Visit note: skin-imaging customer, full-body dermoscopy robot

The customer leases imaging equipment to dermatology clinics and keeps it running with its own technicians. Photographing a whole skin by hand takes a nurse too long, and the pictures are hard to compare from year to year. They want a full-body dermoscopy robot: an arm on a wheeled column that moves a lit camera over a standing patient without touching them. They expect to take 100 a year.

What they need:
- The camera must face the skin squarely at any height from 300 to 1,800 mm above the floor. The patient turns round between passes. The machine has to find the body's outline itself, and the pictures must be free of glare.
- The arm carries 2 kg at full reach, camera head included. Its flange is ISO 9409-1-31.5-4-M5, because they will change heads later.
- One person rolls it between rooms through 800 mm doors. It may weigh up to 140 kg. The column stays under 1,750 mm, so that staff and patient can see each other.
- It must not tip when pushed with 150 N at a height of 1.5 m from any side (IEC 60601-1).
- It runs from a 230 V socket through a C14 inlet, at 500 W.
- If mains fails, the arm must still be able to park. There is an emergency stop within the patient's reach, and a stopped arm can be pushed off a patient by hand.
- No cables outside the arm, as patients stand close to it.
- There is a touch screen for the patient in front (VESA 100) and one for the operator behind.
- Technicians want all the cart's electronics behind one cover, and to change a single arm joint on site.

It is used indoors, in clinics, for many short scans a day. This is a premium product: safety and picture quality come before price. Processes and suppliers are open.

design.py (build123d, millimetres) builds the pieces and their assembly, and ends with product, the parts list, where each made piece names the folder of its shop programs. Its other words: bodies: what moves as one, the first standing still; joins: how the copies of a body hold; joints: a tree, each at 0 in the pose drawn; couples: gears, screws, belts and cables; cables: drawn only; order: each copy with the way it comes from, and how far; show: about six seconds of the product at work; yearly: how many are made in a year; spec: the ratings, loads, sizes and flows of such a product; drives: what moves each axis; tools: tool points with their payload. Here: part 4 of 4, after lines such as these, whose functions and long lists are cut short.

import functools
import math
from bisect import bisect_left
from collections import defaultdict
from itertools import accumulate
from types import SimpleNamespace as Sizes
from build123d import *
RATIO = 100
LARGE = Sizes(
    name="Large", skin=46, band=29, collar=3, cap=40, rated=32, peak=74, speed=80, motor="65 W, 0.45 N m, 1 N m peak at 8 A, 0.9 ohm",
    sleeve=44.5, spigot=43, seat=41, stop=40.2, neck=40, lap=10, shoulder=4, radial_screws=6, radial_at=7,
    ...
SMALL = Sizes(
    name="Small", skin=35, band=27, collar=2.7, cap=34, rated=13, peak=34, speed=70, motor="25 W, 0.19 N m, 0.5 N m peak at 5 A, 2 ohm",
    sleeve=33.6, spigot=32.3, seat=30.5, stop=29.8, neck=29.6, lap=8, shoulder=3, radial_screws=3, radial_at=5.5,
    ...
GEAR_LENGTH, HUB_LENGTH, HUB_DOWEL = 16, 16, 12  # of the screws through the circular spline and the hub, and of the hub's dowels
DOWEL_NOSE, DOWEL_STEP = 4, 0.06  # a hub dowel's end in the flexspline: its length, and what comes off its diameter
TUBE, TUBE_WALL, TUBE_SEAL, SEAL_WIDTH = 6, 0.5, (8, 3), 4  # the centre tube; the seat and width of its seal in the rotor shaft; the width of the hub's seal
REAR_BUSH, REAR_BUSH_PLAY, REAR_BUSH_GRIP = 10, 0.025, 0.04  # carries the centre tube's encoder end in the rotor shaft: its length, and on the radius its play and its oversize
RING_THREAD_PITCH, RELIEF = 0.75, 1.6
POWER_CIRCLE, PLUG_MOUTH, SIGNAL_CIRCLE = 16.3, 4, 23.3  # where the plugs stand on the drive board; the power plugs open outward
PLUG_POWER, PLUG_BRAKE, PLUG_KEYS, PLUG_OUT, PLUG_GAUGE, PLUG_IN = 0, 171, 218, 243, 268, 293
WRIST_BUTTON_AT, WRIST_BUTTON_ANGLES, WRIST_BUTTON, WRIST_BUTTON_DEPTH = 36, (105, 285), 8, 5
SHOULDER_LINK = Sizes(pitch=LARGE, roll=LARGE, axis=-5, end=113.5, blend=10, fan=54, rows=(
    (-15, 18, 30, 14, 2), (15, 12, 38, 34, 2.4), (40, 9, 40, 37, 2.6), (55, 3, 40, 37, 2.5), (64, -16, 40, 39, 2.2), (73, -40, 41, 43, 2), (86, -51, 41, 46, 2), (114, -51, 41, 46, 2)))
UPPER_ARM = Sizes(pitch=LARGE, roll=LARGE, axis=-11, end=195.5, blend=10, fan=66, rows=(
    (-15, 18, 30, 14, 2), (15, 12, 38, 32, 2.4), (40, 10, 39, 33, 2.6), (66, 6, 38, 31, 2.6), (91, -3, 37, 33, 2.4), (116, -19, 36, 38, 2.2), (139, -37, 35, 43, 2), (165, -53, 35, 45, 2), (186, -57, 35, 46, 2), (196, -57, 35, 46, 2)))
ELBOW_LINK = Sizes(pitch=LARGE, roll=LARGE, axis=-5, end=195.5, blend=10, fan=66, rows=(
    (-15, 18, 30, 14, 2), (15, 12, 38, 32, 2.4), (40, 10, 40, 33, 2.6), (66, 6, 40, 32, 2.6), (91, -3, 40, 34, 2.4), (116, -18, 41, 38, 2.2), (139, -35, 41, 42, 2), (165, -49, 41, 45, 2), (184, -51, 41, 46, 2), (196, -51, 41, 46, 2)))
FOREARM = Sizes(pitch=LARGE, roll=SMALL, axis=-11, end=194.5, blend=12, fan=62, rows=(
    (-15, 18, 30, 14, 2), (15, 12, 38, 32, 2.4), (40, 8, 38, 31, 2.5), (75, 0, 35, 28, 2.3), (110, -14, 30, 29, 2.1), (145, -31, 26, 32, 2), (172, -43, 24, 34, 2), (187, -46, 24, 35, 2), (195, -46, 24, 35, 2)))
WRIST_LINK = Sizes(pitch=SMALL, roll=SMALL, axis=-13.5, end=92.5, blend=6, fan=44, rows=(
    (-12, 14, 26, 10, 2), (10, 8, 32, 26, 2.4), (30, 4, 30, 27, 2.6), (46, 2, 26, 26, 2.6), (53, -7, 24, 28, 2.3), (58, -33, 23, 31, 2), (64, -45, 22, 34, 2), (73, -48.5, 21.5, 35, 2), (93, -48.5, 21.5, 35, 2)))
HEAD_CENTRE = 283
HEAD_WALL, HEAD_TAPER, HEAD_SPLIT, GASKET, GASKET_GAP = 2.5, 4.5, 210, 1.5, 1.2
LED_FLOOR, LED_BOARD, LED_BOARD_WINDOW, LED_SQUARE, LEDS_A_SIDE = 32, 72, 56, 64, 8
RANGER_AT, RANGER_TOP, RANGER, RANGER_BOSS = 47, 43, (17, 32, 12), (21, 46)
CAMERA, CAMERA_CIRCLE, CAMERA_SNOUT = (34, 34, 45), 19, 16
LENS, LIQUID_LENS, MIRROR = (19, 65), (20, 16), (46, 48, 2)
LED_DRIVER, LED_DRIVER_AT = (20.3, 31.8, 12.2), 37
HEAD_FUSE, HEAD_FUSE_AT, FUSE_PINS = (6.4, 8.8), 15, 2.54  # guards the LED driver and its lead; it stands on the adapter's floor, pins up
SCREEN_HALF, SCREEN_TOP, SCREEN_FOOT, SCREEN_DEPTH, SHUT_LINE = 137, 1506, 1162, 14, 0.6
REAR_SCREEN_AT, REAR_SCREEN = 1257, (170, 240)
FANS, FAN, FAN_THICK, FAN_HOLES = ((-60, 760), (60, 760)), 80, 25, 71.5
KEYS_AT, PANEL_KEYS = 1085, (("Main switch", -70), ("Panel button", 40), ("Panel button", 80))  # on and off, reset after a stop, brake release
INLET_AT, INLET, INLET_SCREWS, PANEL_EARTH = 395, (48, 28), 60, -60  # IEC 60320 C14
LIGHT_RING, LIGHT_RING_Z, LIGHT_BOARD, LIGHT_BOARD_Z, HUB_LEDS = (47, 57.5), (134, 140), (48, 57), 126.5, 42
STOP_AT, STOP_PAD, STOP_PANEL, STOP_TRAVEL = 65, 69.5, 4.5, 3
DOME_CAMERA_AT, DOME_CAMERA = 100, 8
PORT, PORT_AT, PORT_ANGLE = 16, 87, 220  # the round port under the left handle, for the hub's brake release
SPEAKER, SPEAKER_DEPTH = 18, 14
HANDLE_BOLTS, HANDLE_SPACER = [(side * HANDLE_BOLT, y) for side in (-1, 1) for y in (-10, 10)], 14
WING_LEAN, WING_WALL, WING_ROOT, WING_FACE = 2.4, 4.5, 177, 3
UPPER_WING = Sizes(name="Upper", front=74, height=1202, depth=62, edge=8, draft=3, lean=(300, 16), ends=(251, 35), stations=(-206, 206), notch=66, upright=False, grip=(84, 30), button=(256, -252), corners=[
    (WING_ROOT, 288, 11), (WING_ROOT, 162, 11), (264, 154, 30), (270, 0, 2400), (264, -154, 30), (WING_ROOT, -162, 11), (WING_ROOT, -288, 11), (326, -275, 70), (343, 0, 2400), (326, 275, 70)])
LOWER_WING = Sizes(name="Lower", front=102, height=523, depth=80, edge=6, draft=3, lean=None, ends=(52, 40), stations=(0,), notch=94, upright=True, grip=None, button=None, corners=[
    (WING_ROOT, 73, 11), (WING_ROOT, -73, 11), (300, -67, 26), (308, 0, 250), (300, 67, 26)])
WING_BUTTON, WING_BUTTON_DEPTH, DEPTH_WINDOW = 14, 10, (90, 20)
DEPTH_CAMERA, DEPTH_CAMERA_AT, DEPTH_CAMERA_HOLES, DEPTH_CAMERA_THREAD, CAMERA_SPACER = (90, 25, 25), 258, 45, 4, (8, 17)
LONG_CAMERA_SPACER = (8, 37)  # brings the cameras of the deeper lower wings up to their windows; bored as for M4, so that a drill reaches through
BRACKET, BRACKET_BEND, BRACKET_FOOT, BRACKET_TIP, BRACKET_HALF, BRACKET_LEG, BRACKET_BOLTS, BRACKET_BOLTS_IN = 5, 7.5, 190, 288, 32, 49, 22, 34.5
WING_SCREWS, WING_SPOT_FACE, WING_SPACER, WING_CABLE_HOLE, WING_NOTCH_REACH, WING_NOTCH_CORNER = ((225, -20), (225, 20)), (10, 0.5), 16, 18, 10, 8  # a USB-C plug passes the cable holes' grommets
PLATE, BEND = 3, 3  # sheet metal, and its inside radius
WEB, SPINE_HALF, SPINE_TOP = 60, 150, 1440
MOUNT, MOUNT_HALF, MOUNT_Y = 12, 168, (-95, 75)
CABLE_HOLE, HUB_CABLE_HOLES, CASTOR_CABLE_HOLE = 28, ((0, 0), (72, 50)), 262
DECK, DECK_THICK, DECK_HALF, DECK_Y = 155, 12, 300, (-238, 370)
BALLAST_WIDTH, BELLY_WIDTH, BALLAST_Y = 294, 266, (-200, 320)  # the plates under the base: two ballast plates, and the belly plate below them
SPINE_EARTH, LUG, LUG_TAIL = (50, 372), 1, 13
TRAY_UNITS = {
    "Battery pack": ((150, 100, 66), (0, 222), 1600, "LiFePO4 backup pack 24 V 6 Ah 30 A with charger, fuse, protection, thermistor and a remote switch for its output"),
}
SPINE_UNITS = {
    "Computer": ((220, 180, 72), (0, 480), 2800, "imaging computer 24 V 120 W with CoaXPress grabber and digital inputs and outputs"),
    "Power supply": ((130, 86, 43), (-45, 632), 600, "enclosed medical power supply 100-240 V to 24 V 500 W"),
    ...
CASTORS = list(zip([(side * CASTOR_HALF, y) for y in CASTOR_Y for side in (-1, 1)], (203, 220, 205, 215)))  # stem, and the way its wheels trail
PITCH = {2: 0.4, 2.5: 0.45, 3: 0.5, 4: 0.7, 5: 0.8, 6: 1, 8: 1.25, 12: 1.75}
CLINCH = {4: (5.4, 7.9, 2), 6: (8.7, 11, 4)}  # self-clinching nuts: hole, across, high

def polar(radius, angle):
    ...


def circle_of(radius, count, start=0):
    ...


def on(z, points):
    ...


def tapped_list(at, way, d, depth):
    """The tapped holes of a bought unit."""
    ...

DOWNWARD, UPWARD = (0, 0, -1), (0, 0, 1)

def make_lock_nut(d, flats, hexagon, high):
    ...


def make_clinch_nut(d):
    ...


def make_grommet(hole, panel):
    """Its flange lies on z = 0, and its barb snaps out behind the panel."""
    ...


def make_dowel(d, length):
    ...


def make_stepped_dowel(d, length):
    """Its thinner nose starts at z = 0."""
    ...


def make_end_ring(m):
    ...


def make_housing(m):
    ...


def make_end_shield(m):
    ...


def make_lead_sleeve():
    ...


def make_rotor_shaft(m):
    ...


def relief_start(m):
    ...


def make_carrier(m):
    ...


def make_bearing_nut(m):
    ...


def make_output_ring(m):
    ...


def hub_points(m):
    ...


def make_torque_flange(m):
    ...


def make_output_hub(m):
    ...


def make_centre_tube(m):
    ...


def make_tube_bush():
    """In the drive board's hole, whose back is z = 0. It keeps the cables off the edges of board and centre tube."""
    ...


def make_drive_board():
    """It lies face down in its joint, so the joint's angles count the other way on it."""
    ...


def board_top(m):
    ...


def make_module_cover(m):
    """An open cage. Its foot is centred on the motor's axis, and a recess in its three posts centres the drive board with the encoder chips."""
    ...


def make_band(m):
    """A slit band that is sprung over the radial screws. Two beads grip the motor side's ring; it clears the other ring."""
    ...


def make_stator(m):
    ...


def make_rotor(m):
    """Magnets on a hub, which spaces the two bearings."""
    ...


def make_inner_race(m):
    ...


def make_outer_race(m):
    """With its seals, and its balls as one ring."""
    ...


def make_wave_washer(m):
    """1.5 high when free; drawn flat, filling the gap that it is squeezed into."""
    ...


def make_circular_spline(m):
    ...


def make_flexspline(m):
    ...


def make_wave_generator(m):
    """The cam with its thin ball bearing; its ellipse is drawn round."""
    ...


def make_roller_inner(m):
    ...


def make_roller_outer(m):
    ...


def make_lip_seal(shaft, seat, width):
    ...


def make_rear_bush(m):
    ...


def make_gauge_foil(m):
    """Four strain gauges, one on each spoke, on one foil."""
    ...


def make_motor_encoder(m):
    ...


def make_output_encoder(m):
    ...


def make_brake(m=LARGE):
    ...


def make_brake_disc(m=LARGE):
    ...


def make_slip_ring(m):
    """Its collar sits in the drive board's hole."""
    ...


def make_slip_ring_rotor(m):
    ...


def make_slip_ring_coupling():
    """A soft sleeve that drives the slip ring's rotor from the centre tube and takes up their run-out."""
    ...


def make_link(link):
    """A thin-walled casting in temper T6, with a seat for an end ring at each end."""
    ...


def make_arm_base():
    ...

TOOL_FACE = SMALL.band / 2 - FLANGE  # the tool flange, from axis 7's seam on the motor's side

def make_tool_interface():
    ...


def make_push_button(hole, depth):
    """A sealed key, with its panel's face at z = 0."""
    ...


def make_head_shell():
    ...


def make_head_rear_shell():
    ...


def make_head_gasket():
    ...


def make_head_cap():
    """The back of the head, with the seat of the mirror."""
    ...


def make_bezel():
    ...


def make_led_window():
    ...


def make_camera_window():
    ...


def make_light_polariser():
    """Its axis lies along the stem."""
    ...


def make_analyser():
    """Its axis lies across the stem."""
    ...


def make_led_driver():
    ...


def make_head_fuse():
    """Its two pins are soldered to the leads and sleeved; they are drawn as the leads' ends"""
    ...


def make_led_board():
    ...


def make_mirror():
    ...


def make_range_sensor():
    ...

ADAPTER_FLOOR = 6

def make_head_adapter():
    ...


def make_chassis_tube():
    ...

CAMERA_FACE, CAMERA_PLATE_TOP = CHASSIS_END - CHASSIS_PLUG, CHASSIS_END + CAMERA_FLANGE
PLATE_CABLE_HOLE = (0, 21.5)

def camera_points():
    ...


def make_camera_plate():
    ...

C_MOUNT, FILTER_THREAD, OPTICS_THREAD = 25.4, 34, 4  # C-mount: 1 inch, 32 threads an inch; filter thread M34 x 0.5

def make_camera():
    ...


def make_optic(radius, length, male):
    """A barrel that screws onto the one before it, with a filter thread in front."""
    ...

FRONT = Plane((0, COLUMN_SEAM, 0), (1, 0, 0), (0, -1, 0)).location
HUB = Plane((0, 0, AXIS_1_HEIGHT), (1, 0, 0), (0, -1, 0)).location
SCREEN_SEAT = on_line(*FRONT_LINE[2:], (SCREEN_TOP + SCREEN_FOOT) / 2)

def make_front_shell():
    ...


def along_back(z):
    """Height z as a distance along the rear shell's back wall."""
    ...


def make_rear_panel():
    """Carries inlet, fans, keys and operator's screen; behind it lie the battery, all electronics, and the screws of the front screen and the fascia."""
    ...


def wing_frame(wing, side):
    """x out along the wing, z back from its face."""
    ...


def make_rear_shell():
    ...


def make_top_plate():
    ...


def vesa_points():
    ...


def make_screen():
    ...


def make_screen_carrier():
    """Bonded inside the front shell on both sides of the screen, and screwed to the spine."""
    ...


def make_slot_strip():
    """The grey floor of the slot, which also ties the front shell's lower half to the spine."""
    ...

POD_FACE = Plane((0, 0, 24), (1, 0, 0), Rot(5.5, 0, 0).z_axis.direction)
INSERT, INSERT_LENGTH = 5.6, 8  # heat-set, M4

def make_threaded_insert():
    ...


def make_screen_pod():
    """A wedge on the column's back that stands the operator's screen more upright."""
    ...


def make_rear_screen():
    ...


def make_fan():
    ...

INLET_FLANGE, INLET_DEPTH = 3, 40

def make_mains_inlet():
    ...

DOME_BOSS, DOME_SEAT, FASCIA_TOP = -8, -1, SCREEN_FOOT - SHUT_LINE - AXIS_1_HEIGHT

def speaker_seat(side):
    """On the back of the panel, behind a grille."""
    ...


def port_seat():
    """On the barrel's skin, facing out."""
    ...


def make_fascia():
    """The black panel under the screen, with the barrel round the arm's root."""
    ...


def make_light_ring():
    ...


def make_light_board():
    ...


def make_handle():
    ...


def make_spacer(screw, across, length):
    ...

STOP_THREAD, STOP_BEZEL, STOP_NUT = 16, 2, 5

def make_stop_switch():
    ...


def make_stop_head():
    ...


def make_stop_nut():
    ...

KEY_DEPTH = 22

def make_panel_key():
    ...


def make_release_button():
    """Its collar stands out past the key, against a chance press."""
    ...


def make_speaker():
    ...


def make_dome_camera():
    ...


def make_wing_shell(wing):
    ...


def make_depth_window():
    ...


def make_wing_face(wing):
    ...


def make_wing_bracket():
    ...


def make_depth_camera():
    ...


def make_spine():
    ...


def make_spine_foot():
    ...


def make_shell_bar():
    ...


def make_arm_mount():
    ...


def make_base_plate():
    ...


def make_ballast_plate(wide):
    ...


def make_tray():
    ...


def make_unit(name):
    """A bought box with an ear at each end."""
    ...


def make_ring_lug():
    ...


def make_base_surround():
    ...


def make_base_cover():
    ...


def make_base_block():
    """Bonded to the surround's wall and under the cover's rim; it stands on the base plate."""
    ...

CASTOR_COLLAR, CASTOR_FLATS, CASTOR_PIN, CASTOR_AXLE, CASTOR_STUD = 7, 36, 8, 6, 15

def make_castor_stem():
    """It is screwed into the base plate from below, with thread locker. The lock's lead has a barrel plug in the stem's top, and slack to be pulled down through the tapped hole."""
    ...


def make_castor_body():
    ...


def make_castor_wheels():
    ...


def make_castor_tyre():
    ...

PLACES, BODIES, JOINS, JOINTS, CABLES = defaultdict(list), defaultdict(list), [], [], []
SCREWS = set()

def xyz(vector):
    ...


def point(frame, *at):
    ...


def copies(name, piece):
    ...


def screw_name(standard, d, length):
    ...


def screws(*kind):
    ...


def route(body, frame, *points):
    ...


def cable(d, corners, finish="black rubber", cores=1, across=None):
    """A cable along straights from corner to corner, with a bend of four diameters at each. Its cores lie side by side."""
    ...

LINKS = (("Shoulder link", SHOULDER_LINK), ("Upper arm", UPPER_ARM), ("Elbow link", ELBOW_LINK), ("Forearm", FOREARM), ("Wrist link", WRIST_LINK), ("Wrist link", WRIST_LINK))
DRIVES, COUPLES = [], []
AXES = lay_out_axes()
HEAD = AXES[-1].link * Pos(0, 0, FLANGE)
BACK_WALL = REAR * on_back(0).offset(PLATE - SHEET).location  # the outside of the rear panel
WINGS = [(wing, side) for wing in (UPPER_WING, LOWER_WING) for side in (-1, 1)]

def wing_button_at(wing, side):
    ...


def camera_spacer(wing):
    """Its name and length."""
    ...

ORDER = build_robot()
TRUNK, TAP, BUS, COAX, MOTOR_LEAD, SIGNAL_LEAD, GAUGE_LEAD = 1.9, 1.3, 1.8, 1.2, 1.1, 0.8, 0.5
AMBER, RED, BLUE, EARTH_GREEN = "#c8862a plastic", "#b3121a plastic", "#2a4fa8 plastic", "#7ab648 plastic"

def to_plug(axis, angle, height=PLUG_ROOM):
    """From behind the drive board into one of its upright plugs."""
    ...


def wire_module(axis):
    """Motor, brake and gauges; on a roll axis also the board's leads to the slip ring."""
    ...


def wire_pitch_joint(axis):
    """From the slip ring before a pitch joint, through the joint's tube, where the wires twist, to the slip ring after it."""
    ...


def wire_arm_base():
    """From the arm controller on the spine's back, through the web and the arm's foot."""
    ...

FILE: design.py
def wire_head():
    last, head, (hole_x, hole_y), rear = AXES[-1], functools.partial(route, "head", HEAD), PLATE_CABLE_HOLE, CAMERA_FACE - CAMERA[2]
    slip_ring, plug = TOOL_FACE - board_top(SMALL) + SMALL.slip_length, HEAD_CENTRE - LED_SQUARE / 2
    driver_y, driver_z = LED_FLOOR - HEAD_WALL - LED_DRIVER[2] / 2, HEAD_CENTRE - LED_DRIVER[1] / 2
    to_driver = lambda y: ((hole_x + 0.5, hole_y + y, 50), (hole_x + 0.5, hole_y + y, 135), (0, 24.5 + y, 175), (0, 24.5 + y, 238), (LED_DRIVER_AT - 16, driver_y + y, driver_z - 12),
                           (LED_DRIVER_AT, driver_y + y, driver_z - 8), (LED_DRIVER_AT, driver_y + y, driver_z))
    cable(COAX, head((-2, 0, slip_ring), (-2, 0, rear)), AMBER)
    fuse_top = ADAPTER_FLOOR + HEAD_FUSE[1]
    fuse_pin = lambda side: [(side * FUSE_PINS / 2, HEAD_FUSE_AT, z) for z in (fuse_top, fuse_top + 8)]
    supply_core = lambda side: [(x + side * SIGNAL_LEAD / 2, y, z) for x, y, z in to_driver(0.5)]
    cable(TAP, head((-FUSE_PINS / 2, 3, slip_ring), (-FUSE_PINS / 2, 3, fuse_top + 8), *fuse_pin(-1)[::-1]), RED)
    cable(SIGNAL_LEAD, head(*fuse_pin(1), *supply_core(1)), RED)
    cable(SIGNAL_LEAD, head((2, 0, slip_ring), (2, 0, 20), *supply_core(-1)))
    cable(GAUGE_LEAD, head((4, 8, rear), (4, 8, rear - 6), (hole_x + 0.5, hole_y - 0.8, rear - 6), *to_driver(-0.8)[1:]), AMBER)
    cable(SIGNAL_LEAD, head((LED_DRIVER_AT - 7, driver_y, driver_z), (LED_DRIVER_AT - 7, driver_y, driver_z - 10), (0, driver_y - 2, plug), (0, LED_FLOOR, plug)), RED, cores=2)
    cable(SIGNAL_LEAD, head((-8, 8, rear), (-8, 8, RANGER_AT), (0, 18, RANGER_AT), (0, RANGER_TOP - RANGER[2], RANGER_AT)), AMBER)
    liquid = CAMERA_FACE + CAMERA_SNOUT + LENS[1] + LIQUID_LENS[1] / 2
    cable(SIGNAL_LEAD, head((-1.2, 10, rear), (-1.2, 10, rear - 6), (hole_x - 1, hole_y, rear - 6), (hole_x - 1, hole_y, 135), (-8, 24.5, 170), (-8, 24.5, liquid), (*polar(LIQUID_LENS[0], 108), liquid)), AMBER)
    for angle, aside in zip(WRIST_BUTTON_ANGLES, (-2, 2)):
        button = [(*polar(radius, angle), -WRIST_BUTTON_AT) for radius in (SMALL.skin - WRIST_BUTTON_DEPTH, SIGNAL_CIRCLE)]
        cable(GAUGE_LEAD, route("head", last.housing, *button) + to_plug(last, PLUG_KEYS + aside), cores=2)


def wire_cart():
    cart, hub, back = (functools.partial(route, "cart", frame) for frame in (Pos(), HUB, BACK_WALL))
    inlet = along_back(INLET_AT)
    # mains and the 24 V rail
    lug_x, lug_z = SPINE_EARTH[0] - LUG_TAIL, SPINE_EARTH[1]
    (_, _, deep), (_, level), *_ = SPINE_UNITS["Power supply"]
    supply, keys = WEB + PLATE + deep, along_back(KEYS_AT)
    cable(6, back((8, inlet, -INLET_DEPTH), (8, inlet, -75)) + cart((-95, 170, 450), (-95, 170, level - 20), (-95, supply, level - 20)))
    cable(3, back((16, inlet + 6, -INLET_DEPTH), (16, inlet + 6, -62)) + cart((-80, 180, 470), (-80, 180, level - 10), (-80, supply, level - 10)), EARTH_GREEN)
    cable(3, back((-8, inlet - 4, -INLET_DEPTH), (-8, inlet - 4, -75)) + cart((lug_x, 150, lug_z), (lug_x, WEB + PLATE + LUG, lug_z)), EARTH_GREEN)
    cable(3, back((-16, inlet + 6, -INLET_DEPTH), (-16, inlet + 6, -62), (PANEL_EARTH, inlet + LUG_TAIL, -62), (PANEL_EARTH, inlet + LUG_TAIL, -PLATE - LUG)), EARTH_GREEN)
    cable(6, cart((-50, supply, level - 20), (-50, 155, level - 20), (-50, 155, 400), (-50, 180, 300), (-50, 180, 255)))
    cable(6, cart((-22, 180, 255), (-22, 180, 300), (-22, 155, 400), (-22, 155, 690), (-22, 92, 790), (-22, 92, 885), (-51, 92, 885)))
    cable(5, cart((-85, 90, 855), (-85, 90, 795)))
    cable(5, cart((-51, 125, 760), (-7, 125, 760), (-7, 125, 1060), (-62, 112, 1060), (-62, 112, 1140)))
    cable(4, cart((-51, 102, 868), (-34, 102, 868), (-34, 118, 700), (-34, 118, 570)))
    cable(3, cart((-51, 75, 865), (8, 75, 865), (8, 75, 780), (42, 75, 780)))
    cable(3, cart((-51, 75, 902), (42, 75, 902)))
    for (x, z), to in zip(FANS, (-62, -108)):
        cable(1.5, back((x, along_back(z) + FAN / 2, -PLATE - 12), (x, along_back(z) + FAN / 2 + 40, -PLATE - 12)) + cart((to, 150, 885), (to, 108, 885)), cores=2)
    # keys: main switch to the pack, reset to the safety relay, brake release between fuse block and arm controller
    (_, main), (_, reset), (_, release) = PANEL_KEYS
    for x, cores, way in ((main, 2, [(132, 150, 1000), (132, 175, 640), (60, 180, 300), (60, 180, 255)]), (reset, 2, [(-60, 140, 950), (-60, 140, 795)]),
                          (release + 2, 1, [(-100, 100, 990), (-100, 100, 915)]), (release - 2, 1, [(-78, 114, 1112), (-78, 114, 1140)])):
        cable(1.6, back((x, keys, -KEY_DEPTH), (x, keys, -KEY_DEPTH - 16)) + cart(*way), cores=cores)
    # castor locks, switched by the computer
    for (x, y), _ in CASTORS:
        side, rear = math.copysign(1, x), y > 0
        level, rise = CASTOR_CABLE_HOLE + 4 - 8 * rear, 100 + 12 * rear
        cable(3, cart((x, y, DECK + CASTOR_STUD), (x, y, 215), (200 * side, 25, level), (4 * side, 25, level), (4 * side, rise, level), (4 * side, rise, 390)))
    # data
    cable(5, cart((70, 78, 570), (70, 78, 695)))
    cable(3, cart((112, 75, 795), (112, 75, 855)))
    cable(5, cart((42, 84, 740), (20, 84, 740), (20, 84, 1118), (-55, 84, 1118), (-55, 84, 1140)))
    cable(COAX, cart((34, 110, 570), (34, 110, 1128), (-52, 95, 1128), (-52, 95, 1140)), AMBER)
    screen = point(FRONT * SCREEN_SEAT.location, 0, 0, -SCREEN_DEPTH)
    cable(6, cart((8, 128, 570), (8, 140, 680), (12, 140, 1080), (0, 100, screen.Z), screen))
    cable(5, cart((24, 128, 570), (24, 140, 680), (26, 135, 1080), (24, 110, 1200)) + back((0, along_back(REAR_SCREEN_AT), -30), (0, along_back(REAR_SCREEN_AT), POD_FACE.origin.Z)))
    # through the arm mount: stop button, light ring, speakers and dome camera
    hole_x, hole_y = HUB_CABLE_HOLES[1]
    magnets = [speaker_seat(side).offset(-SPEAKER_DEPTH).origin for side in (-1, 1)]
    ends = (([(STOP_THREAD / 2, STOP_PAD - 15, STOP_AT), (24, 52, STOP_AT), (50, 36, 25)], [(-70, 135, 960), (-70, 135, 795)]),
            ([(0, sum(LIGHT_BOARD) / 2, LIGHT_BOARD_Z), (0, sum(LIGHT_BOARD) / 2, 112), (34, 40, 95), (56, 26, 25)], [(-85, 95, 965), (-85, 95, 915)]),
            ([magnets[1], (magnets[1].X, magnets[1].Y, -33)], [(100, 80, 965), (100, 80, 915)]),
            ([magnets[0], (magnets[0].X, magnets[0].Y, -33), (20, 68, -33)], [(62, 80, 965), (62, 80, 915)]),
            ([(0, DOME_CAMERA_AT, DOME_SEAT - 14), (0, DOME_CAMERA_AT, -28)], [(60, 105, 930), (60, 105, 830), (60, 85, 815), (60, 85, 795)]))
    for (front, behind), (x, y) in zip(ends, circle_of(4.5, len(ends), 216)):
        cable(1.6, hub(*front, (hole_x + x, hole_y + y, -33), (hole_x + x, hole_y + y, -95)) + cart(*behind), cores=2)
    # the hub's brake release, round the arm's base and across the contacts of the one at the back
    start = port_seat().from_local_coords((-PORT / 2, 0, -8))
    cable(1.6, hub(start, (start.X, start.Y, 28), (0, -54, 28), (40, -42, 28), (62, 0, 28), (hole_x, hole_y, -5), (hole_x, hole_y, -112))
          + back((release - 4, keys - 4, -KEY_DEPTH - 16), (release - 4, keys - 4, -KEY_DEPTH)), cores=2)
    # wings: depth cameras to the switch's USB hub, buttons to the computer's inputs
    ports = iter(range(48, 122, 9))
    for wing, side in WINGS:
        frame, level, upper = wing_frame(wing, side), wing.depth - WING_WALL - BRACKET_BOLTS_IN, wing is UPPER_WING
        camera, (turn, face) = DEPTH_CAMERA_AT - DEPTH_CAMERA[wing.upright] / 2, (828, 795) if upper else (655, 695)
        socket = wing.depth - WING_WALL - BRACKET - camera_spacer(wing)[1] - DEPTH_CAMERA[2] / 2
        lead = [(camera, socket)] if upper else [(camera, socket), (camera - 12, socket), (camera - 40, level)]
        for k, station in enumerate(wing.stations[::-side]):
            corners, port = route("cart", frame, *[(x, station, z) for x, z in lead], (SPINE_HALF - 18 - 6 * k, station, level)), next(ports)
            cable(3.5, corners + cart((corners[-1][1].X, 116, turn + (15 if upper else -15)), (port, 116, turn), (port, 84, turn), (port, 84, face)))
        if wing.button:
            x, y = wing_button_at(wing, side)
            station, beside = math.copysign(wing.stations[-1], y), level - 4
            corners = route("cart", frame, (x, y, WING_BUTTON_DEPTH), (x, y, beside), (camera - 9, y, beside), (camera - 9, station, beside), (SPINE_HALF - 12, station, beside))
            cable(1, corners + cart((corners[-1][1].X, 125, 620), (100 * side, 125, 590), (100 * side, 125, 570)), cores=2)


for each_axis in AXES:
    wire_module(each_axis)
    if each_axis.pitch:
        wire_pitch_joint(each_axis)
wire_arm_base()
wire_head()
wire_cart()


def made(name, material, finish, **more):
    return {name: {"folder": name.lower().replace(" ", "_"), "material": material, "finish": finish, **more}}


def bought(name, what, grams, finish="black plastic", material="ABS", **more):
    return {name: {"bought": what, "finish": finish, "material": material, "grams": grams, **more}}


def thread(male, d, pitch, low, high):
    return {"male": male, "d": d, "pitch": pitch, "from": [0, 0, low], "to": [0, 0, high]}


ALLOY, STEEL, NYLON = "aluminium 6061-T6", "mild steel S235", "PA12"
WHITE, BLACK, GREY = "#ececec paint", "#101010 paint", "#9a9c9e paint"

BRIGHT = {"finish": "stainless steel 304", "material": "bearing steel 100Cr6"}


def module_pieces(m):
    size, grams = m.name, m.grams
    motor = f"frameless brushless motor 24 V, {2 * m.stator} mm, {m.motor}"
    reducer = f"strain wave reducer, high-torque long-cup component set size {m.gear_size}, {RATIO}:1, {m.gear_rating}"
    bearing = f"ball bearing {m.bearing}-2RS, {2 * m.shaft:g} x {2 * m.bearing_seat:g} x {m.bearing_width}"
    roller = f"crossed roller bearing, sealed, {2 * m.roller[0]:g} x {2 * m.roller[1]:g} x {m.roller_z[1] - m.roller_z[0]:g}"
    slip_ring = f"capsule slip ring {2 * m.slip:g} mm, {m.slip_rings} and a 75 ohm coaxial way for 3 Gbit/s"
    nut_thread = lambda male, low: [thread(male, m.thread, RING_THREAD_PITCH, low, m.output_top - 0.5)]
    return {
        **made(f"{size} housing", ALLOY, ALLOY), **made(f"{size} end shield", ALLOY, ALLOY), **made(f"{size} end ring", ALLOY, ALLOY),
        **made(f"{size} rotor shaft", "stainless steel 303", "stainless steel 303"), **made(f"{size} centre tube", "stainless steel 304", "stainless steel 304"),
        **made(f"{size} bearing carrier", ALLOY, ALLOY, threads=nut_thread(True, relief_start(m) + RELIEF)), **made(f"{size} bearing nut", ALLOY, ALLOY, threads=nut_thread(False, m.roller_z[1])),
        **made(f"{size} output ring", ALLOY, ALLOY), **made(f"{size} output hub", ALLOY, ALLOY), **made(f"{size} torque flange", "aluminium 7075-T6", "aluminium 7075-T6"),
        **made(f"{size} module cover", ALLOY, ALLOY), **made(f"{size} band", NYLON, WHITE, flexible=True),
        **bought(f"{size} hub dowel", f"stepped dowel pin {m.hub_screw} x {HUB_DOWEL}, hardened, nose {m.hub_screw - DOWEL_STEP:g} x {DOWEL_NOSE}", grams["dowel"], **BRIGHT),
        **bought(f"{size} stator", motor, grams["stator"], "copper", "electrical steel M270-35A"), **bought(f"{size} rotor", motor, grams["rotor"], "blackened steel", "steel C45"),
        **bought(f"{size} bearing inner ring", bearing, grams["race"], **BRIGHT), **bought(f"{size} bearing outer ring", bearing, grams["race"], **BRIGHT),
        **bought(f"{size} wave washer", f"wave spring washer for a {2 * m.bearing_seat:g} mm bearing, 0.2 thick, 1.5 free, 0.5 fitted", 0.3, "blackened steel", "spring steel"),
        **bought(f"{size} circular spline", reducer, grams["ring"], **BRIGHT), **bought(f"{size} wave generator", reducer, grams["cam"], **BRIGHT),
        **bought(f"{size} flexspline", reducer, grams["cup"], **BRIGHT, threads=tapped_list(on(m.boss_z[1], hub_points(m)), DOWNWARD, m.hub_screw, m.boss_z[1] - m.boss_z[0])),
        **bought(f"{size} roller bearing inner ring", roller, grams["inner"], **BRIGHT), **bought(f"{size} roller bearing outer ring", roller, grams["outer"], **BRIGHT),
        **bought(f"{size} lip seal", f"rotary shaft lip seal NBR {2 * m.hub:g} x {2 * m.seal:g} x {SEAL_WIDTH}", 2, "black rubber", "rubber NBR"),
        **bought(f"{size} rear bush", f"dry-running polymer plain bush {2 * TUBE} x {2 * m.shaft_bore} x {REAR_BUSH}, bore F10 when pressed in", grams["bush"], "#e0d9a8 plastic", "acetal (POM)"),
        **bought(f"{size} gauge foil", "strain gauge foil, full bridge 1000 ohm", 0.5, "#c8862a plastic", "PET"),
        **bought(f"{size} motor encoder ring", "magnetic encoder ring 39 mm, 48 poles on its face, bonded NdFeB 0.65 T on a plastic hub", 7, material="PA6"),
        **bought(f"{size} output encoder ring", "absolute magnetic encoder ring 29 mm, two tracks of 32 and 31 pole pairs", 4, material="PA6"),
        **bought(f"{size} slip ring", slip_ring, grams["slip"], material="PC"), **bought(f"{size} slip ring rotor", slip_ring, 2, material="PC"),
    }


BRAKE_NAME = "spring-applied brake 24 V 5 W 1 N m"
CASTOR_NAME = "twin-wheel castor 125 mm, M12 stem, 100 kg, with electric brake for wheels and swivel 24 V 5 W"
STOP_NAME = "emergency stop switch 16 mm, latching, two break contacts 24 V 3 A"
C_PITCH, FILTER_PITCH = 25.4 / 32, 0.5


def optic_threads(length, male, pitch):
    return [thread(True, male, pitch, 0, -OPTICS_THREAD), thread(False, FILTER_THREAD, FILTER_PITCH, length, length - min(OPTICS_THREAD + 1, length / 2))]


PIECES = {
    # arm
    **module_pieces(LARGE), **module_pieces(SMALL), **made("Drive board", "FR4", "#1d6b3a plastic"),
    **bought("Brake", BRAKE_NAME, 70, "zinc steel", "steel C45"), **bought("Brake disc", BRAKE_NAME, 10, "zinc steel", "steel C45"),
    **made("Tube bush", NYLON, "#d8d8d2 plastic"), **bought("Tube seal", f"rotary shaft lip seal NBR {2 * TUBE} x {2 * TUBE_SEAL[0]} x {TUBE_SEAL[1]}", 0.5, "black rubber", "rubber NBR"),
    **bought("Slip ring coupling", "silicone tube 8 x 11, cut to length", 0.3, "black rubber", "silicone"),
    **bought("Lead sleeve", "silicone sleeving 5 x 4, cut to length", 0.05, "black rubber", "silicone"),
    **{key: piece for name, _ in LINKS for key, piece in made(name, "aluminium A356", WHITE).items()},
    **made("Arm base", ALLOY, WHITE), **made("Tool interface", ALLOY, WHITE),
    **bought("Wrist button", "sealed push button 8 mm, 24 V 50 mA", 1, "#8c8e90 plastic"),
    "Arm dowel": {"bought": "ISO2338 6x16"}, "Tool dowel": {"bought": "ISO2338 5x12"},
    # head; its shells are matt black inside and are listed in their outside colour
    **made("Head adapter", ALLOY, ALLOY), **made("Chassis tube", ALLOY, ALLOY), **made("Camera plate", ALLOY, ALLOY),
    **made("Head shell", NYLON, WHITE), **made("Head rear shell", NYLON, WHITE), **made("Head cap", NYLON, "#b4b6b8 paint"),
    **made("Head gasket", "rubber EPDM", "black rubber"), **made("Bezel", "acrylic", "#0a0a0a plastic"), **made("LED window", "acrylic", "clear"),
    **made("Camera window", "acrylic", "#14161a plastic"),
    **made("Head LED board", "FR4", "#f4f4f4 plastic"), **made("Light polariser", "PET", "clear"), **made("Analyser", "PET", "clear"),
    **bought("LED driver", "constant-current buck-boost LED driver 9 to 36 V in, 200 mA out, with strobe input", 15),
    **bought("Head fuse", "sub-miniature fuse 6.4 x 8.8 mm, quick-acting 1 A, 125 V DC, breaks 300 A", 0.5, material="PA6"),
    **bought("Camera", "machine vision camera, 1 inch sensor, C-mount, strobe output, CoaXPress 3 Gbit/s with 24 V 4 W over the same cable", 90, "blackened steel", ALLOY,
             threads=[*tapped_list(on(0, camera_points()), DOWNWARD, 3, 7), thread(False, C_MOUNT, C_PITCH, CAMERA_SNOUT, CAMERA_SNOUT - OPTICS_THREAD - 1)]),
    **bought("Lens", "C-mount lens 75 mm f/2.8", 120, "blackened steel", ALLOY, threads=optic_threads(LENS[1], C_MOUNT, C_PITCH)),
    **bought("Liquid lens", "focus-tunable liquid lens, gravity-compensated, 16 mm aperture, with driver, 5 V 1 W", 45, "blackened steel", ALLOY, threads=optic_threads(LIQUID_LENS[1], FILTER_THREAD, FILTER_PITCH)),
    **bought("Mirror", "front-surface mirror 46 x 48 x 2", 11, "chrome", "glass"),
    **bought("Range sensor", "time-of-flight range sensor 5 V 0.5 W", 6, "#77797b plastic"),
    # column and hub
    **made("Front shell", "ABS V0", "#ececec plastic"), **made("Rear shell", "ABS V0", "#ececec plastic"), **made("Top plate", "ABS V0", "#ececec plastic"),
    **made("Rear panel", "aluminium 5052-H32", WHITE), **made("Screen carrier", NYLON, "#d8d8d2 plastic"), **made("Slot strip", NYLON, GREY), **made("Screen pod", NYLON, WHITE),
    **made("Fascia", "PC-ABS V0", "#101010 plastic"), **made("Handle", ALLOY, BLACK), **made("Handle spacer", ALLOY, ALLOY),
    **made("Light ring", "acrylic", "#ffffff plastic"), **made("Hub light board", "FR4", "#f4f4f4 plastic"),
    **bought("Screen", "open-frame touch screen 17 inch, 24 V 15 W, VESA 100", 1900, "#08080a plastic", "glass", threads=tapped_list(on(-SCREEN_DEPTH, vesa_points()), UPWARD, 4, 8)),
    **bought("Rear screen", "touch screen 10 inch, 24 V 6 W", 380, "#08080a plastic", "glass"),
    **bought("Stop switch", STOP_NAME, 18), **bought("Stop head", STOP_NAME, 8, "#b3121a plastic"),
    **{key: piece for name in ("Stop nut", "Switch nut") for key, piece in bought(name, "knurled panel nut M16 x 1", 2, material="PA6", threads=[thread(False, STOP_THREAD, 1, 0, STOP_NUT)]).items()},
    **{key: piece for name, kind in (("Main switch", "latching"), ("Panel button", "momentary"))
       for key, piece in bought(name, f"flush {kind} push switch 16 mm, 24 V 3 A", 12, "#8c8e90 plastic", threads=[thread(True, STOP_THREAD, 1, 0, -12)]).items()},
    **bought("Release button", "short momentary push button 16 mm with guard collar, 24 V 3 A", 6, "#8c8e90 plastic"),
    **bought("Threaded insert", "knurled heat-set insert M4 x 8", 1, "brass C360", "brass C360", threads=tapped_list([(0, 0, 0)], UPWARD, 4, INSERT_LENGTH)),
    **bought("Speaker", "loudspeaker 36 mm, 8 ohm 3 W", 22), **bought("Dome camera", "wide-angle USB camera 5 V 1 W", 8),
    **bought("Fan", "fan 80 x 80 x 25, 24 V 2 W", 85, material="PBT-GF30"),
    **bought("Mains inlet", "medical mains inlet IEC 60320 C14 with switch, two fuses and filter, 250 V 6 A", 90), "Panel nut": {"bought": "ISO10511 M4"},
    # wings; their windows pass the cameras' infrared light
    **made("Depth window", "acrylic", "#0c0d0f plastic"),
    **{key: piece for wing in (UPPER_WING, LOWER_WING) for key, piece in {**made(f"{wing.name} wing shell", "ABS V0", "#ececec plastic"), **made(f"{wing.name} wing face", "acrylic", "#060606 plastic")}.items()},
    **made("Wing bracket", "aluminium 5052-H32", "aluminium 5052-H32"), **made("Wing spacer", ALLOY, ALLOY), **made("Camera spacer", ALLOY, ALLOY), **made("Long camera spacer", ALLOY, ALLOY),
    **bought("Depth camera", "infrared stereo depth camera 90 x 25 x 25, USB-C 5 V 2 W", 72, "blackened steel", ALLOY, threads=tapped_list([(side * DEPTH_CAMERA_HOLES / 2, 0, 0) for side in (-1, 1)], UPWARD, 3, DEPTH_CAMERA_THREAD)),
    **bought("Wing button", "sealed push button 14 mm, 24 V 50 mA", 4),
    # frame and base
    **{key: piece for name in ("Base plate", "Ballast plate", "Belly plate", "Spine", "Spine foot", "Shell bar") for key, piece in made(name, STEEL, BLACK).items()},
    **made("Electronics tray", "aluminium 5052-H32", "aluminium 5052-H32"), **made("Arm mount", ALLOY, ALLOY),
    **made("Base surround", "ABS V0", "#101010 plastic"), **made("Base cover", "ABS V0", "#ececec plastic"), **made("Base block", NYLON, "#d8d8d2 plastic"),
    **{key: piece for name, (_, _, grams, what) in {**TRAY_UNITS, **SPINE_UNITS}.items() for key, piece in bought(name, what, grams, "zinc steel", ALLOY).items()},
    **bought("Earth lug", "ring terminal M4", 1, "brass C260", "brass C260"), **{f"Clinch nut M{d}": {"bought": f"CLINCH M{d}"} for d in CLINCH},
    **{key: piece for name, hole, panel in (("Wide grommet", CABLE_HOLE, PLATE), ("Spine grommet", WING_CABLE_HOLE, PLATE), ("Bracket grommet", WING_CABLE_HOLE, BRACKET))
       for key, piece in bought(name, f"open grommet for a {hole} mm hole in {panel} mm sheet", hole / 15, "black rubber", "rubber EPDM").items()},
    **bought("Castor stem", CASTOR_NAME, 150, "zinc steel", "steel C45", threads=[thread(True, 12, PITCH[12], DECK, DECK + CASTOR_STUD)]),
    **bought("Castor body", CASTOR_NAME, 300, "#a9abad plastic", "PA6-GF30"), **bought("Castor wheels", CASTOR_NAME, 260, "#c4c6c8 plastic", "PA6"),
    **bought("Castor tyre", CASTOR_NAME, 35, "#2a2a2c plastic", "TPU"),
    **{screw_name(standard, d, length): {"bought": f"{standard} {'M' * (standard != 'TAPPING')}{d}x{length}"} for standard, d, length in sorted(SCREWS)},
}
PIECES["Stop switch"]["threads"] = [thread(True, STOP_THREAD, 1, 0, -12)]


def move(seconds, *angles):
    return {"move": {axis.name: angle - axis.angle for axis, angle in zip(AXES, angles)}, "seconds": seconds}


if __name__ == "__main__":
    assembly = Compound(children=[
        *copies("Base plate", make_base_plate()),  # Base plate
        *copies("Ballast plate", make_ballast_plate(BALLAST_WIDTH)),  # Ballast plate
        *copies("Belly plate", make_ballast_plate(BELLY_WIDTH)),  # Belly plate
        *copies("Castor stem", make_castor_stem()),  # Castor stem
        *copies("Castor body", make_castor_body()),  # Castor body
        *copies("Castor wheels", make_castor_wheels()),  # Castor wheels
        *copies("Castor tyre", make_castor_tyre()),  # Castor tyre
        *copies("Electronics tray", make_tray()),  # Electronics tray
        *copies("Clinch nut M4", make_clinch_nut(4)),  # Clinch nut M4
        *copies("Power supply", make_unit("Power supply")),  # Power supply
        *copies("Spine", make_spine()),  # Spine
        *copies("Clinch nut M6", make_clinch_nut(6)),  # Clinch nut M6
        *copies("Spine foot", make_spine_foot()),  # Spine foot
        *copies("Shell bar", make_shell_bar()),  # Shell bar
        *copies("Wide grommet", make_grommet(CABLE_HOLE, PLATE)),  # Wide grommet
        *copies("Spine grommet", make_grommet(WING_CABLE_HOLE, PLATE)),  # Spine grommet
        *copies("Computer", make_unit("Computer")),  # Computer
        *copies("Safety relay", make_unit("Safety relay")),  # Safety relay
        *copies("Network switch", make_unit("Network switch")),  # Network switch
        *copies("Fuse block", make_unit("Fuse block")),  # Fuse block
        *copies("Amplifier", make_unit("Amplifier")),  # Amplifier
        *copies("Earth lug", make_ring_lug()),  # Earth lug
        *copies("Base surround", make_base_surround()),  # Base surround
        *copies("Base block", make_base_block()),  # Base block
        *copies("Base cover", make_base_cover()),  # Base cover
        *copies("Arm mount", make_arm_mount()),  # Arm mount
        *copies("Arm controller", make_unit("Arm controller")),  # Arm controller
        *copies("Arm dowel", make_dowel(6, 16)),  # Arm dowel
        *copies("Arm base", make_arm_base()),  # Arm base
        *copies("Front shell", make_front_shell()),  # Front shell
        *copies("Screen carrier", make_screen_carrier()),  # Screen carrier
        *copies("Slot strip", make_slot_strip()),  # Slot strip
        *copies("Top plate", make_top_plate()),  # Top plate
        *copies("Screen", make_screen()),  # Screen
        *copies("Fascia", make_fascia()),  # Fascia
        *copies("Threaded insert", make_threaded_insert()),  # Threaded insert
        *copies("Hub light board", make_light_board()),  # Hub light board
        *copies("Light ring", make_light_ring()),  # Light ring
        *copies("Stop switch", make_stop_switch()),  # Stop switch
        *copies("Stop head", make_stop_head()),  # Stop head
        *copies("Stop nut", make_stop_nut()),  # Stop nut
        *copies("Speaker", make_speaker()),  # Speaker
        *copies("Dome camera", make_dome_camera()),  # Dome camera
        *copies("Release button", make_release_button()),  # Release button
        *copies("Handle spacer", make_spacer(6, HANDLE_SPACER, WEB - MOUNT)),  # Handle spacer
        *copies("Handle", make_handle()),  # Handle
        *copies("Rear shell", make_rear_shell()),  # Rear shell
        *copies("Battery pack", make_unit("Battery pack")),  # Battery pack
        *copies("Rear panel", make_rear_panel()),  # Rear panel
        *copies("Fan", make_fan()),  # Fan
        *copies("Mains inlet", make_mains_inlet()),  # Mains inlet
        *copies("Main switch", make_panel_key()),  # Main switch
        *copies("Panel button", make_panel_key()),  # Panel button
        *copies("Switch nut", make_stop_nut()),  # Switch nut
        *copies("Panel nut", make_lock_nut(4, 7, 3.2, 5)),  # Panel nut
        *copies("Screen pod", make_screen_pod()),  # Screen pod
        *copies("Rear screen", make_rear_screen()),  # Rear screen
        *copies("Wing spacer", make_spacer(6, WING_SPACER, BRACKET_FOOT - SPINE_HALF)),  # Wing spacer
        *copies("Wing bracket", make_wing_bracket()),  # Wing bracket
        *copies("Bracket grommet", make_grommet(WING_CABLE_HOLE, BRACKET)),  # Bracket grommet
        *copies("Camera spacer", make_spacer(3, *CAMERA_SPACER)),  # Camera spacer
        *copies("Long camera spacer", make_spacer(4, *LONG_CAMERA_SPACER)),  # Long camera spacer
        *copies("Depth camera", make_depth_camera()),  # Depth camera
        *copies("Upper wing shell", make_wing_shell(UPPER_WING)),  # Upper wing shell
        *copies("Upper wing face", make_wing_face(UPPER_WING)),  # Upper wing face
        *copies("Depth window", make_depth_window()),  # Depth window
        *copies("Wing button", make_push_button(WING_BUTTON, WING_BUTTON_DEPTH)),  # Wing button
        *copies("Lower wing shell", make_wing_shell(LOWER_WING)),  # Lower wing shell
        *copies("Lower wing face", make_wing_face(LOWER_WING)),  # Lower wing face
        *copies("Large housing", make_housing(LARGE)),  # Large housing
        *copies("Large stator", make_stator(LARGE)),  # Large stator
        *copies("Large rotor shaft", make_rotor_shaft(LARGE)),  # Large rotor shaft
        *copies("Large bearing inner ring", make_inner_race(LARGE)),  # Large bearing inner ring
        *copies("Large bearing outer ring", make_outer_race(LARGE)),  # Large bearing outer ring
        *copies("Large rotor", make_rotor(LARGE)),  # Large rotor
        *copies("Large wave washer", make_wave_washer(LARGE)),  # Large wave washer
        *copies("Large end shield", make_end_shield(LARGE)),  # Large end shield
        *copies("Lead sleeve", make_lead_sleeve()),  # Lead sleeve
        *copies("Tube seal", make_lip_seal(TUBE, *TUBE_SEAL)),  # Tube seal
        *copies("Large wave generator", make_wave_generator(LARGE)),  # Large wave generator
        *copies("Large circular spline", make_circular_spline(LARGE)),  # Large circular spline
        *copies("Large flexspline", make_flexspline(LARGE)),  # Large flexspline
        *copies("Large bearing carrier", make_carrier(LARGE)),  # Large bearing carrier
        *copies("Large lip seal", make_lip_seal(LARGE.hub, LARGE.seal, SEAL_WIDTH)),  # Large lip seal
        *copies("Large output ring", make_output_ring(LARGE)),  # Large output ring
        *copies("Large roller bearing inner ring", make_roller_inner(LARGE)),  # Large roller bearing inner ring
        *copies("Large roller bearing outer ring", make_roller_outer(LARGE)),  # Large roller bearing outer ring
        *copies("Large bearing nut", make_bearing_nut(LARGE)),  # Large bearing nut
        *copies("Large output hub", make_output_hub(LARGE)),  # Large output hub
        *copies("Large hub dowel", make_stepped_dowel(LARGE.hub_screw, HUB_DOWEL)),  # Large hub dowel
        *copies("Large centre tube", make_centre_tube(LARGE)),  # Large centre tube
        *copies("Large rear bush", make_rear_bush(LARGE)),  # Large rear bush
        *copies("Large torque flange", make_torque_flange(LARGE)),  # Large torque flange
        *copies("Large gauge foil", make_gauge_foil(LARGE)),  # Large gauge foil
        *copies("Brake", make_brake()),  # Brake
        *copies("Brake disc", make_brake_disc()),  # Brake disc
        *copies("Large motor encoder ring", make_motor_encoder(LARGE)),  # Large motor encoder ring
        *copies("Large output encoder ring", make_output_encoder(LARGE)),  # Large output encoder ring
        *copies("Large module cover", make_module_cover(LARGE)),  # Large module cover
        *copies("Drive board", make_drive_board()),  # Drive board
        *copies("Tube bush", make_tube_bush()),  # Tube bush
        *copies("Slip ring coupling", make_slip_ring_coupling()),  # Slip ring coupling
        *copies("Large slip ring", make_slip_ring(LARGE)),  # Large slip ring
        *copies("Large slip ring rotor", make_slip_ring_rotor(LARGE)),  # Large slip ring rotor
        *copies("Shoulder link", make_link(SHOULDER_LINK)),  # Shoulder link
        *copies("Large end ring", make_end_ring(LARGE)),  # Large end ring
        *copies("Large band", make_band(LARGE)),  # Large band
        *copies("Upper arm", make_link(UPPER_ARM)),  # Upper arm
        *copies("Elbow link", make_link(ELBOW_LINK)),  # Elbow link
        *copies("Forearm", make_link(FOREARM)),  # Forearm
        *copies("Small end ring", make_end_ring(SMALL)),  # Small end ring
        *copies("Small housing", make_housing(SMALL)),  # Small housing
        *copies("Small stator", make_stator(SMALL)),  # Small stator
        *copies("Small rotor shaft", make_rotor_shaft(SMALL)),  # Small rotor shaft
        *copies("Small bearing inner ring", make_inner_race(SMALL)),  # Small bearing inner ring
        *copies("Small bearing outer ring", make_outer_race(SMALL)),  # Small bearing outer ring
        *copies("Small rotor", make_rotor(SMALL)),  # Small rotor
        *copies("Small wave washer", make_wave_washer(SMALL)),  # Small wave washer
        *copies("Small end shield", make_end_shield(SMALL)),  # Small end shield
        *copies("Small wave generator", make_wave_generator(SMALL)),  # Small wave generator
        *copies("Small circular spline", make_circular_spline(SMALL)),  # Small circular spline
        *copies("Small flexspline", make_flexspline(SMALL)),  # Small flexspline
        *copies("Small bearing carrier", make_carrier(SMALL)),  # Small bearing carrier
        *copies("Small lip seal", make_lip_seal(SMALL.hub, SMALL.seal, SEAL_WIDTH)),  # Small lip seal
        *copies("Small output ring", make_output_ring(SMALL)),  # Small output ring
        *copies("Small roller bearing inner ring", make_roller_inner(SMALL)),  # Small roller bearing inner ring
        *copies("Small roller bearing outer ring", make_roller_outer(SMALL)),  # Small roller bearing outer ring
        *copies("Small bearing nut", make_bearing_nut(SMALL)),  # Small bearing nut
        *copies("Small output hub", make_output_hub(SMALL)),  # Small output hub
        *copies("Small hub dowel", make_stepped_dowel(SMALL.hub_screw, HUB_DOWEL)),  # Small hub dowel
        *copies("Small centre tube", make_centre_tube(SMALL)),  # Small centre tube
        *copies("Small rear bush", make_rear_bush(SMALL)),  # Small rear bush
        *copies("Small torque flange", make_torque_flange(SMALL)),  # Small torque flange
        *copies("Small gauge foil", make_gauge_foil(SMALL)),  # Small gauge foil
        *copies("Small motor encoder ring", make_motor_encoder(SMALL)),  # Small motor encoder ring
        *copies("Small output encoder ring", make_output_encoder(SMALL)),  # Small output encoder ring
        *copies("Small module cover", make_module_cover(SMALL)),  # Small module cover
        *copies("Small slip ring", make_slip_ring(SMALL)),  # Small slip ring
        *copies("Small slip ring rotor", make_slip_ring_rotor(SMALL)),  # Small slip ring rotor
        *copies("Wrist link", make_link(WRIST_LINK)),  # Wrist link
        *copies("Small band", make_band(SMALL)),  # Small band
        *copies("Tool interface", make_tool_interface()),  # Tool interface
        *copies("Wrist button", make_push_button(WRIST_BUTTON, WRIST_BUTTON_DEPTH)),  # Wrist button
        *copies("Tool dowel", make_dowel(5, 12)),  # Tool dowel
        *copies("Head adapter", make_head_adapter()),  # Head adapter
        *copies("Head fuse", make_head_fuse()),  # Head fuse
        *copies("Chassis tube", make_chassis_tube()),  # Chassis tube
        *copies("Camera plate", make_camera_plate()),  # Camera plate
        *copies("Camera", make_camera()),  # Camera
        *copies("Lens", make_optic(*LENS, C_MOUNT)),  # Lens
        *copies("Liquid lens", make_optic(*LIQUID_LENS, FILTER_THREAD)),  # Liquid lens
        *copies("Head shell", make_head_shell()),  # Head shell
        *copies("Range sensor", make_range_sensor()),  # Range sensor
        *copies("Head LED board", make_led_board()),  # Head LED board
        *copies("Light polariser", make_light_polariser()),  # Light polariser
        *copies("Analyser", make_analyser()),  # Analyser
        *copies("LED driver", make_led_driver()),  # LED driver
        *copies("Camera window", make_camera_window()),  # Camera window
        *copies("LED window", make_led_window()),  # LED window
        *copies("Bezel", make_bezel()),  # Bezel
        *copies("Head rear shell", make_head_rear_shell()),  # Head rear shell
        *copies("Head gasket", make_head_gasket()),  # Head gasket
        *copies("Head cap", make_head_cap()),  # Head cap
        *copies("Mirror", make_mirror()),  # Mirror
        *screws("ISO10642", 3, 8),  # Countersunk screw M3x8
        *screws("ISO10642", 3, 25),  # Countersunk screw M3x25
        *screws("ISO10642", 3, 45),  # Countersunk screw M3x45
        *screws("ISO10642", 8, 45),  # Countersunk screw M8x45
        *screws("ISO4762", 2, 5),  # Cap screw M2x5
        *screws("ISO4762", 2, 6),  # Cap screw M2x6
        *screws("ISO4762", 2, 8),  # Cap screw M2x8
        *screws("ISO4762", 2.5, 8),  # Cap screw M2.5x8
        *screws("ISO4762", 2.5, 16),  # Cap screw M2.5x16
        *screws("ISO4762", 3, 12),  # Cap screw M3x12
        *screws("ISO4762", 3, 16),  # Cap screw M3x16
        *screws("ISO4762", 4, 8),  # Cap screw M4x8
        *screws("ISO4762", 4, 10),  # Cap screw M4x10
        *screws("ISO4762", 4, 16),  # Cap screw M4x16
        *screws("ISO4762", 4, 25),  # Cap screw M4x25
        *screws("ISO4762", 5, 12),  # Cap screw M5x12
        *screws("ISO4762", 6, 16),  # Cap screw M6x16
        *screws("ISO4762", 6, 55),  # Cap screw M6x55
        *screws("ISO4762", 6, 70),  # Cap screw M6x70
        *screws("ISO4762", 8, 16),  # Cap screw M8x16
        *screws("ISO4762", 8, 20),  # Cap screw M8x20
        *screws("ISO7380", 3, 6),  # Button screw M3x6
        *screws("ISO7380", 3, 10),  # Button screw M3x10
        *screws("ISO7380", 4, 8),  # Button screw M4x8
        *screws("ISO7380", 4, 10),  # Button screw M4x10
        *screws("ISO7380", 4, 12),  # Button screw M4x12
        *screws("ISO7380", 4, 35),  # Button screw M4x35
        *screws("TAPPING", 2.2, 6.5),  # Tapping screw 2.2x6.5
        *screws("TAPPING", 2.9, 16),  # Tapping screw 2.9x16
        *screws("TAPPING", 4.2, 13),  # Tapping screw 4.2x13
        *screws("TAPPING", 4.2, 16),  # Tapping screw 4.2x16
        *screws("TAPPING", 4.2, 25),  # Tapping screw 4.2x25
    ])

product = {
    "name": "Full-body dermoscopy robot",
    "yearly": 100,
    "pieces": PIECES,
    "bodies": dict(BODIES),
    "joins": JOINS,  # glue is epoxy on links, chassis and spacers, retaining compound on round metal seats, and tape or silicone that peels on boards, films, windows, slip rings, sensors and the head's fuse
    "joints": JOINTS,
    "couples": COUPLES,
    "drives": DRIVES,
    "tools": [{"on": "Tool interface-1", "at": xyz(HEAD.position), "payload_kg": 2}],

    # Supply rails, all
    #   230 V 2.5 A: fused, switched inlet -> power supply; earth wires go to the supply's own terminal, to the lug on the spine and to the lug on the rear panel
    #   24 V (22 to 29 on battery), 20 A from the supply and 30 A with the pack: power supply -> backup pack, whose output the main switch turns off -> fuse block
    #     -> computer 7 A with both screens and the castor locks, switch 1.3 A with its USB hub, amplifier 0.5 A, fans 0.2 A, light ring 0.1 A, safety relay, and the two rails of the arm
    #   24 V drives, fused at 15 A (all seven motors at their rated 335 W take 14 A, one large motor at its peak 10 A): safety relay's two contactors -> arm controller -> trunk and slip rings
    #     (eight 2 A rings a pole, six at axes 5 and 7) -> a tap to J1 of each drive board (two 6.5 A contacts a pole), where a 30 V suppressor takes the braking energy; in the head, a 1 A fuse -> LED driver 0.2 A
    #   24 V brakes 0.85 A, fused at 2 A: the contactors' second poles -> arm controller's brake output -> bus lead -> J6 of axes 1 to 4. Either release button, at the back or on the hub, feeds this rail from the fuse block while it is held
    #   5 V and 3.3 V 0.2 A: each drive board's own converter, for its controller, encoder chips and gauges
    #   5 V 3 A: the switch's USB hub -> six depth cameras and dome camera; 5 V 0.3 A: the head camera's port -> liquid lens and range sensor
    #   200 mA at about 20.5 V: LED driver -> head's LED board, flashed by the camera's strobe output for a fifth of the time at most
    #   both screens: 24 V and video in one cable each from the computer; speakers: two cores each from the amplifier; castor locks and wing buttons: one lead each to the computer
    # In each joint
    #   motor, 8 A peak (small: 5 A): three leads to J5 (two contacts a phase), from a bridge of six 35 A transistors; relay K1 shorts the three phases unless the board is powered and holds it open
    #   encoders: chip U5 over the rim of the motor's magnet ring and U6 over the output's, with no cable; torque gauges: lead through the centre tube, and on roll axes four rings of the slip ring, to J3 and amplifier U7
    #   CAN from the arm controller: bus lead into J2 and on from J7; in axis 7, a linking plug in J7 puts the 120 ohm terminator across it, and J4 reads the wrist buttons
    #   the head camera's pictures and supply: coaxial cable from the computer, through the arm controller's bulkhead and each slip ring's coaxial way; it touches no board
    # The stop button's two break contacts feed the safety relay: its contactors cut both rails of the arm, so the brakes close and every K1 shorts its motor, until the reset button is pressed.
    # With either release button held, the stopped arm can be pushed off a patient against the drag of its shorted motors
    "cables": CABLES,
    "order": ORDER,
    "show": [move(1.6, -5, 10, 120, 50, -105, -85, 125), {"light": True, "seconds": 0.4}, move(1, 20, 20, 145, 95, -75, -95, 110), move(1, 55, 35, 175, 80, -65, -115, 145),
             move(2.6, 0, 50, 105, 90, -75, -50, -36)],
    "spec": {"grams": 124000, "volts": 230, "watts": 500, "mates": [["Screen carrier-1", "VESA 100"], ["Tool interface-1", "PCD 31.5"]]},
}
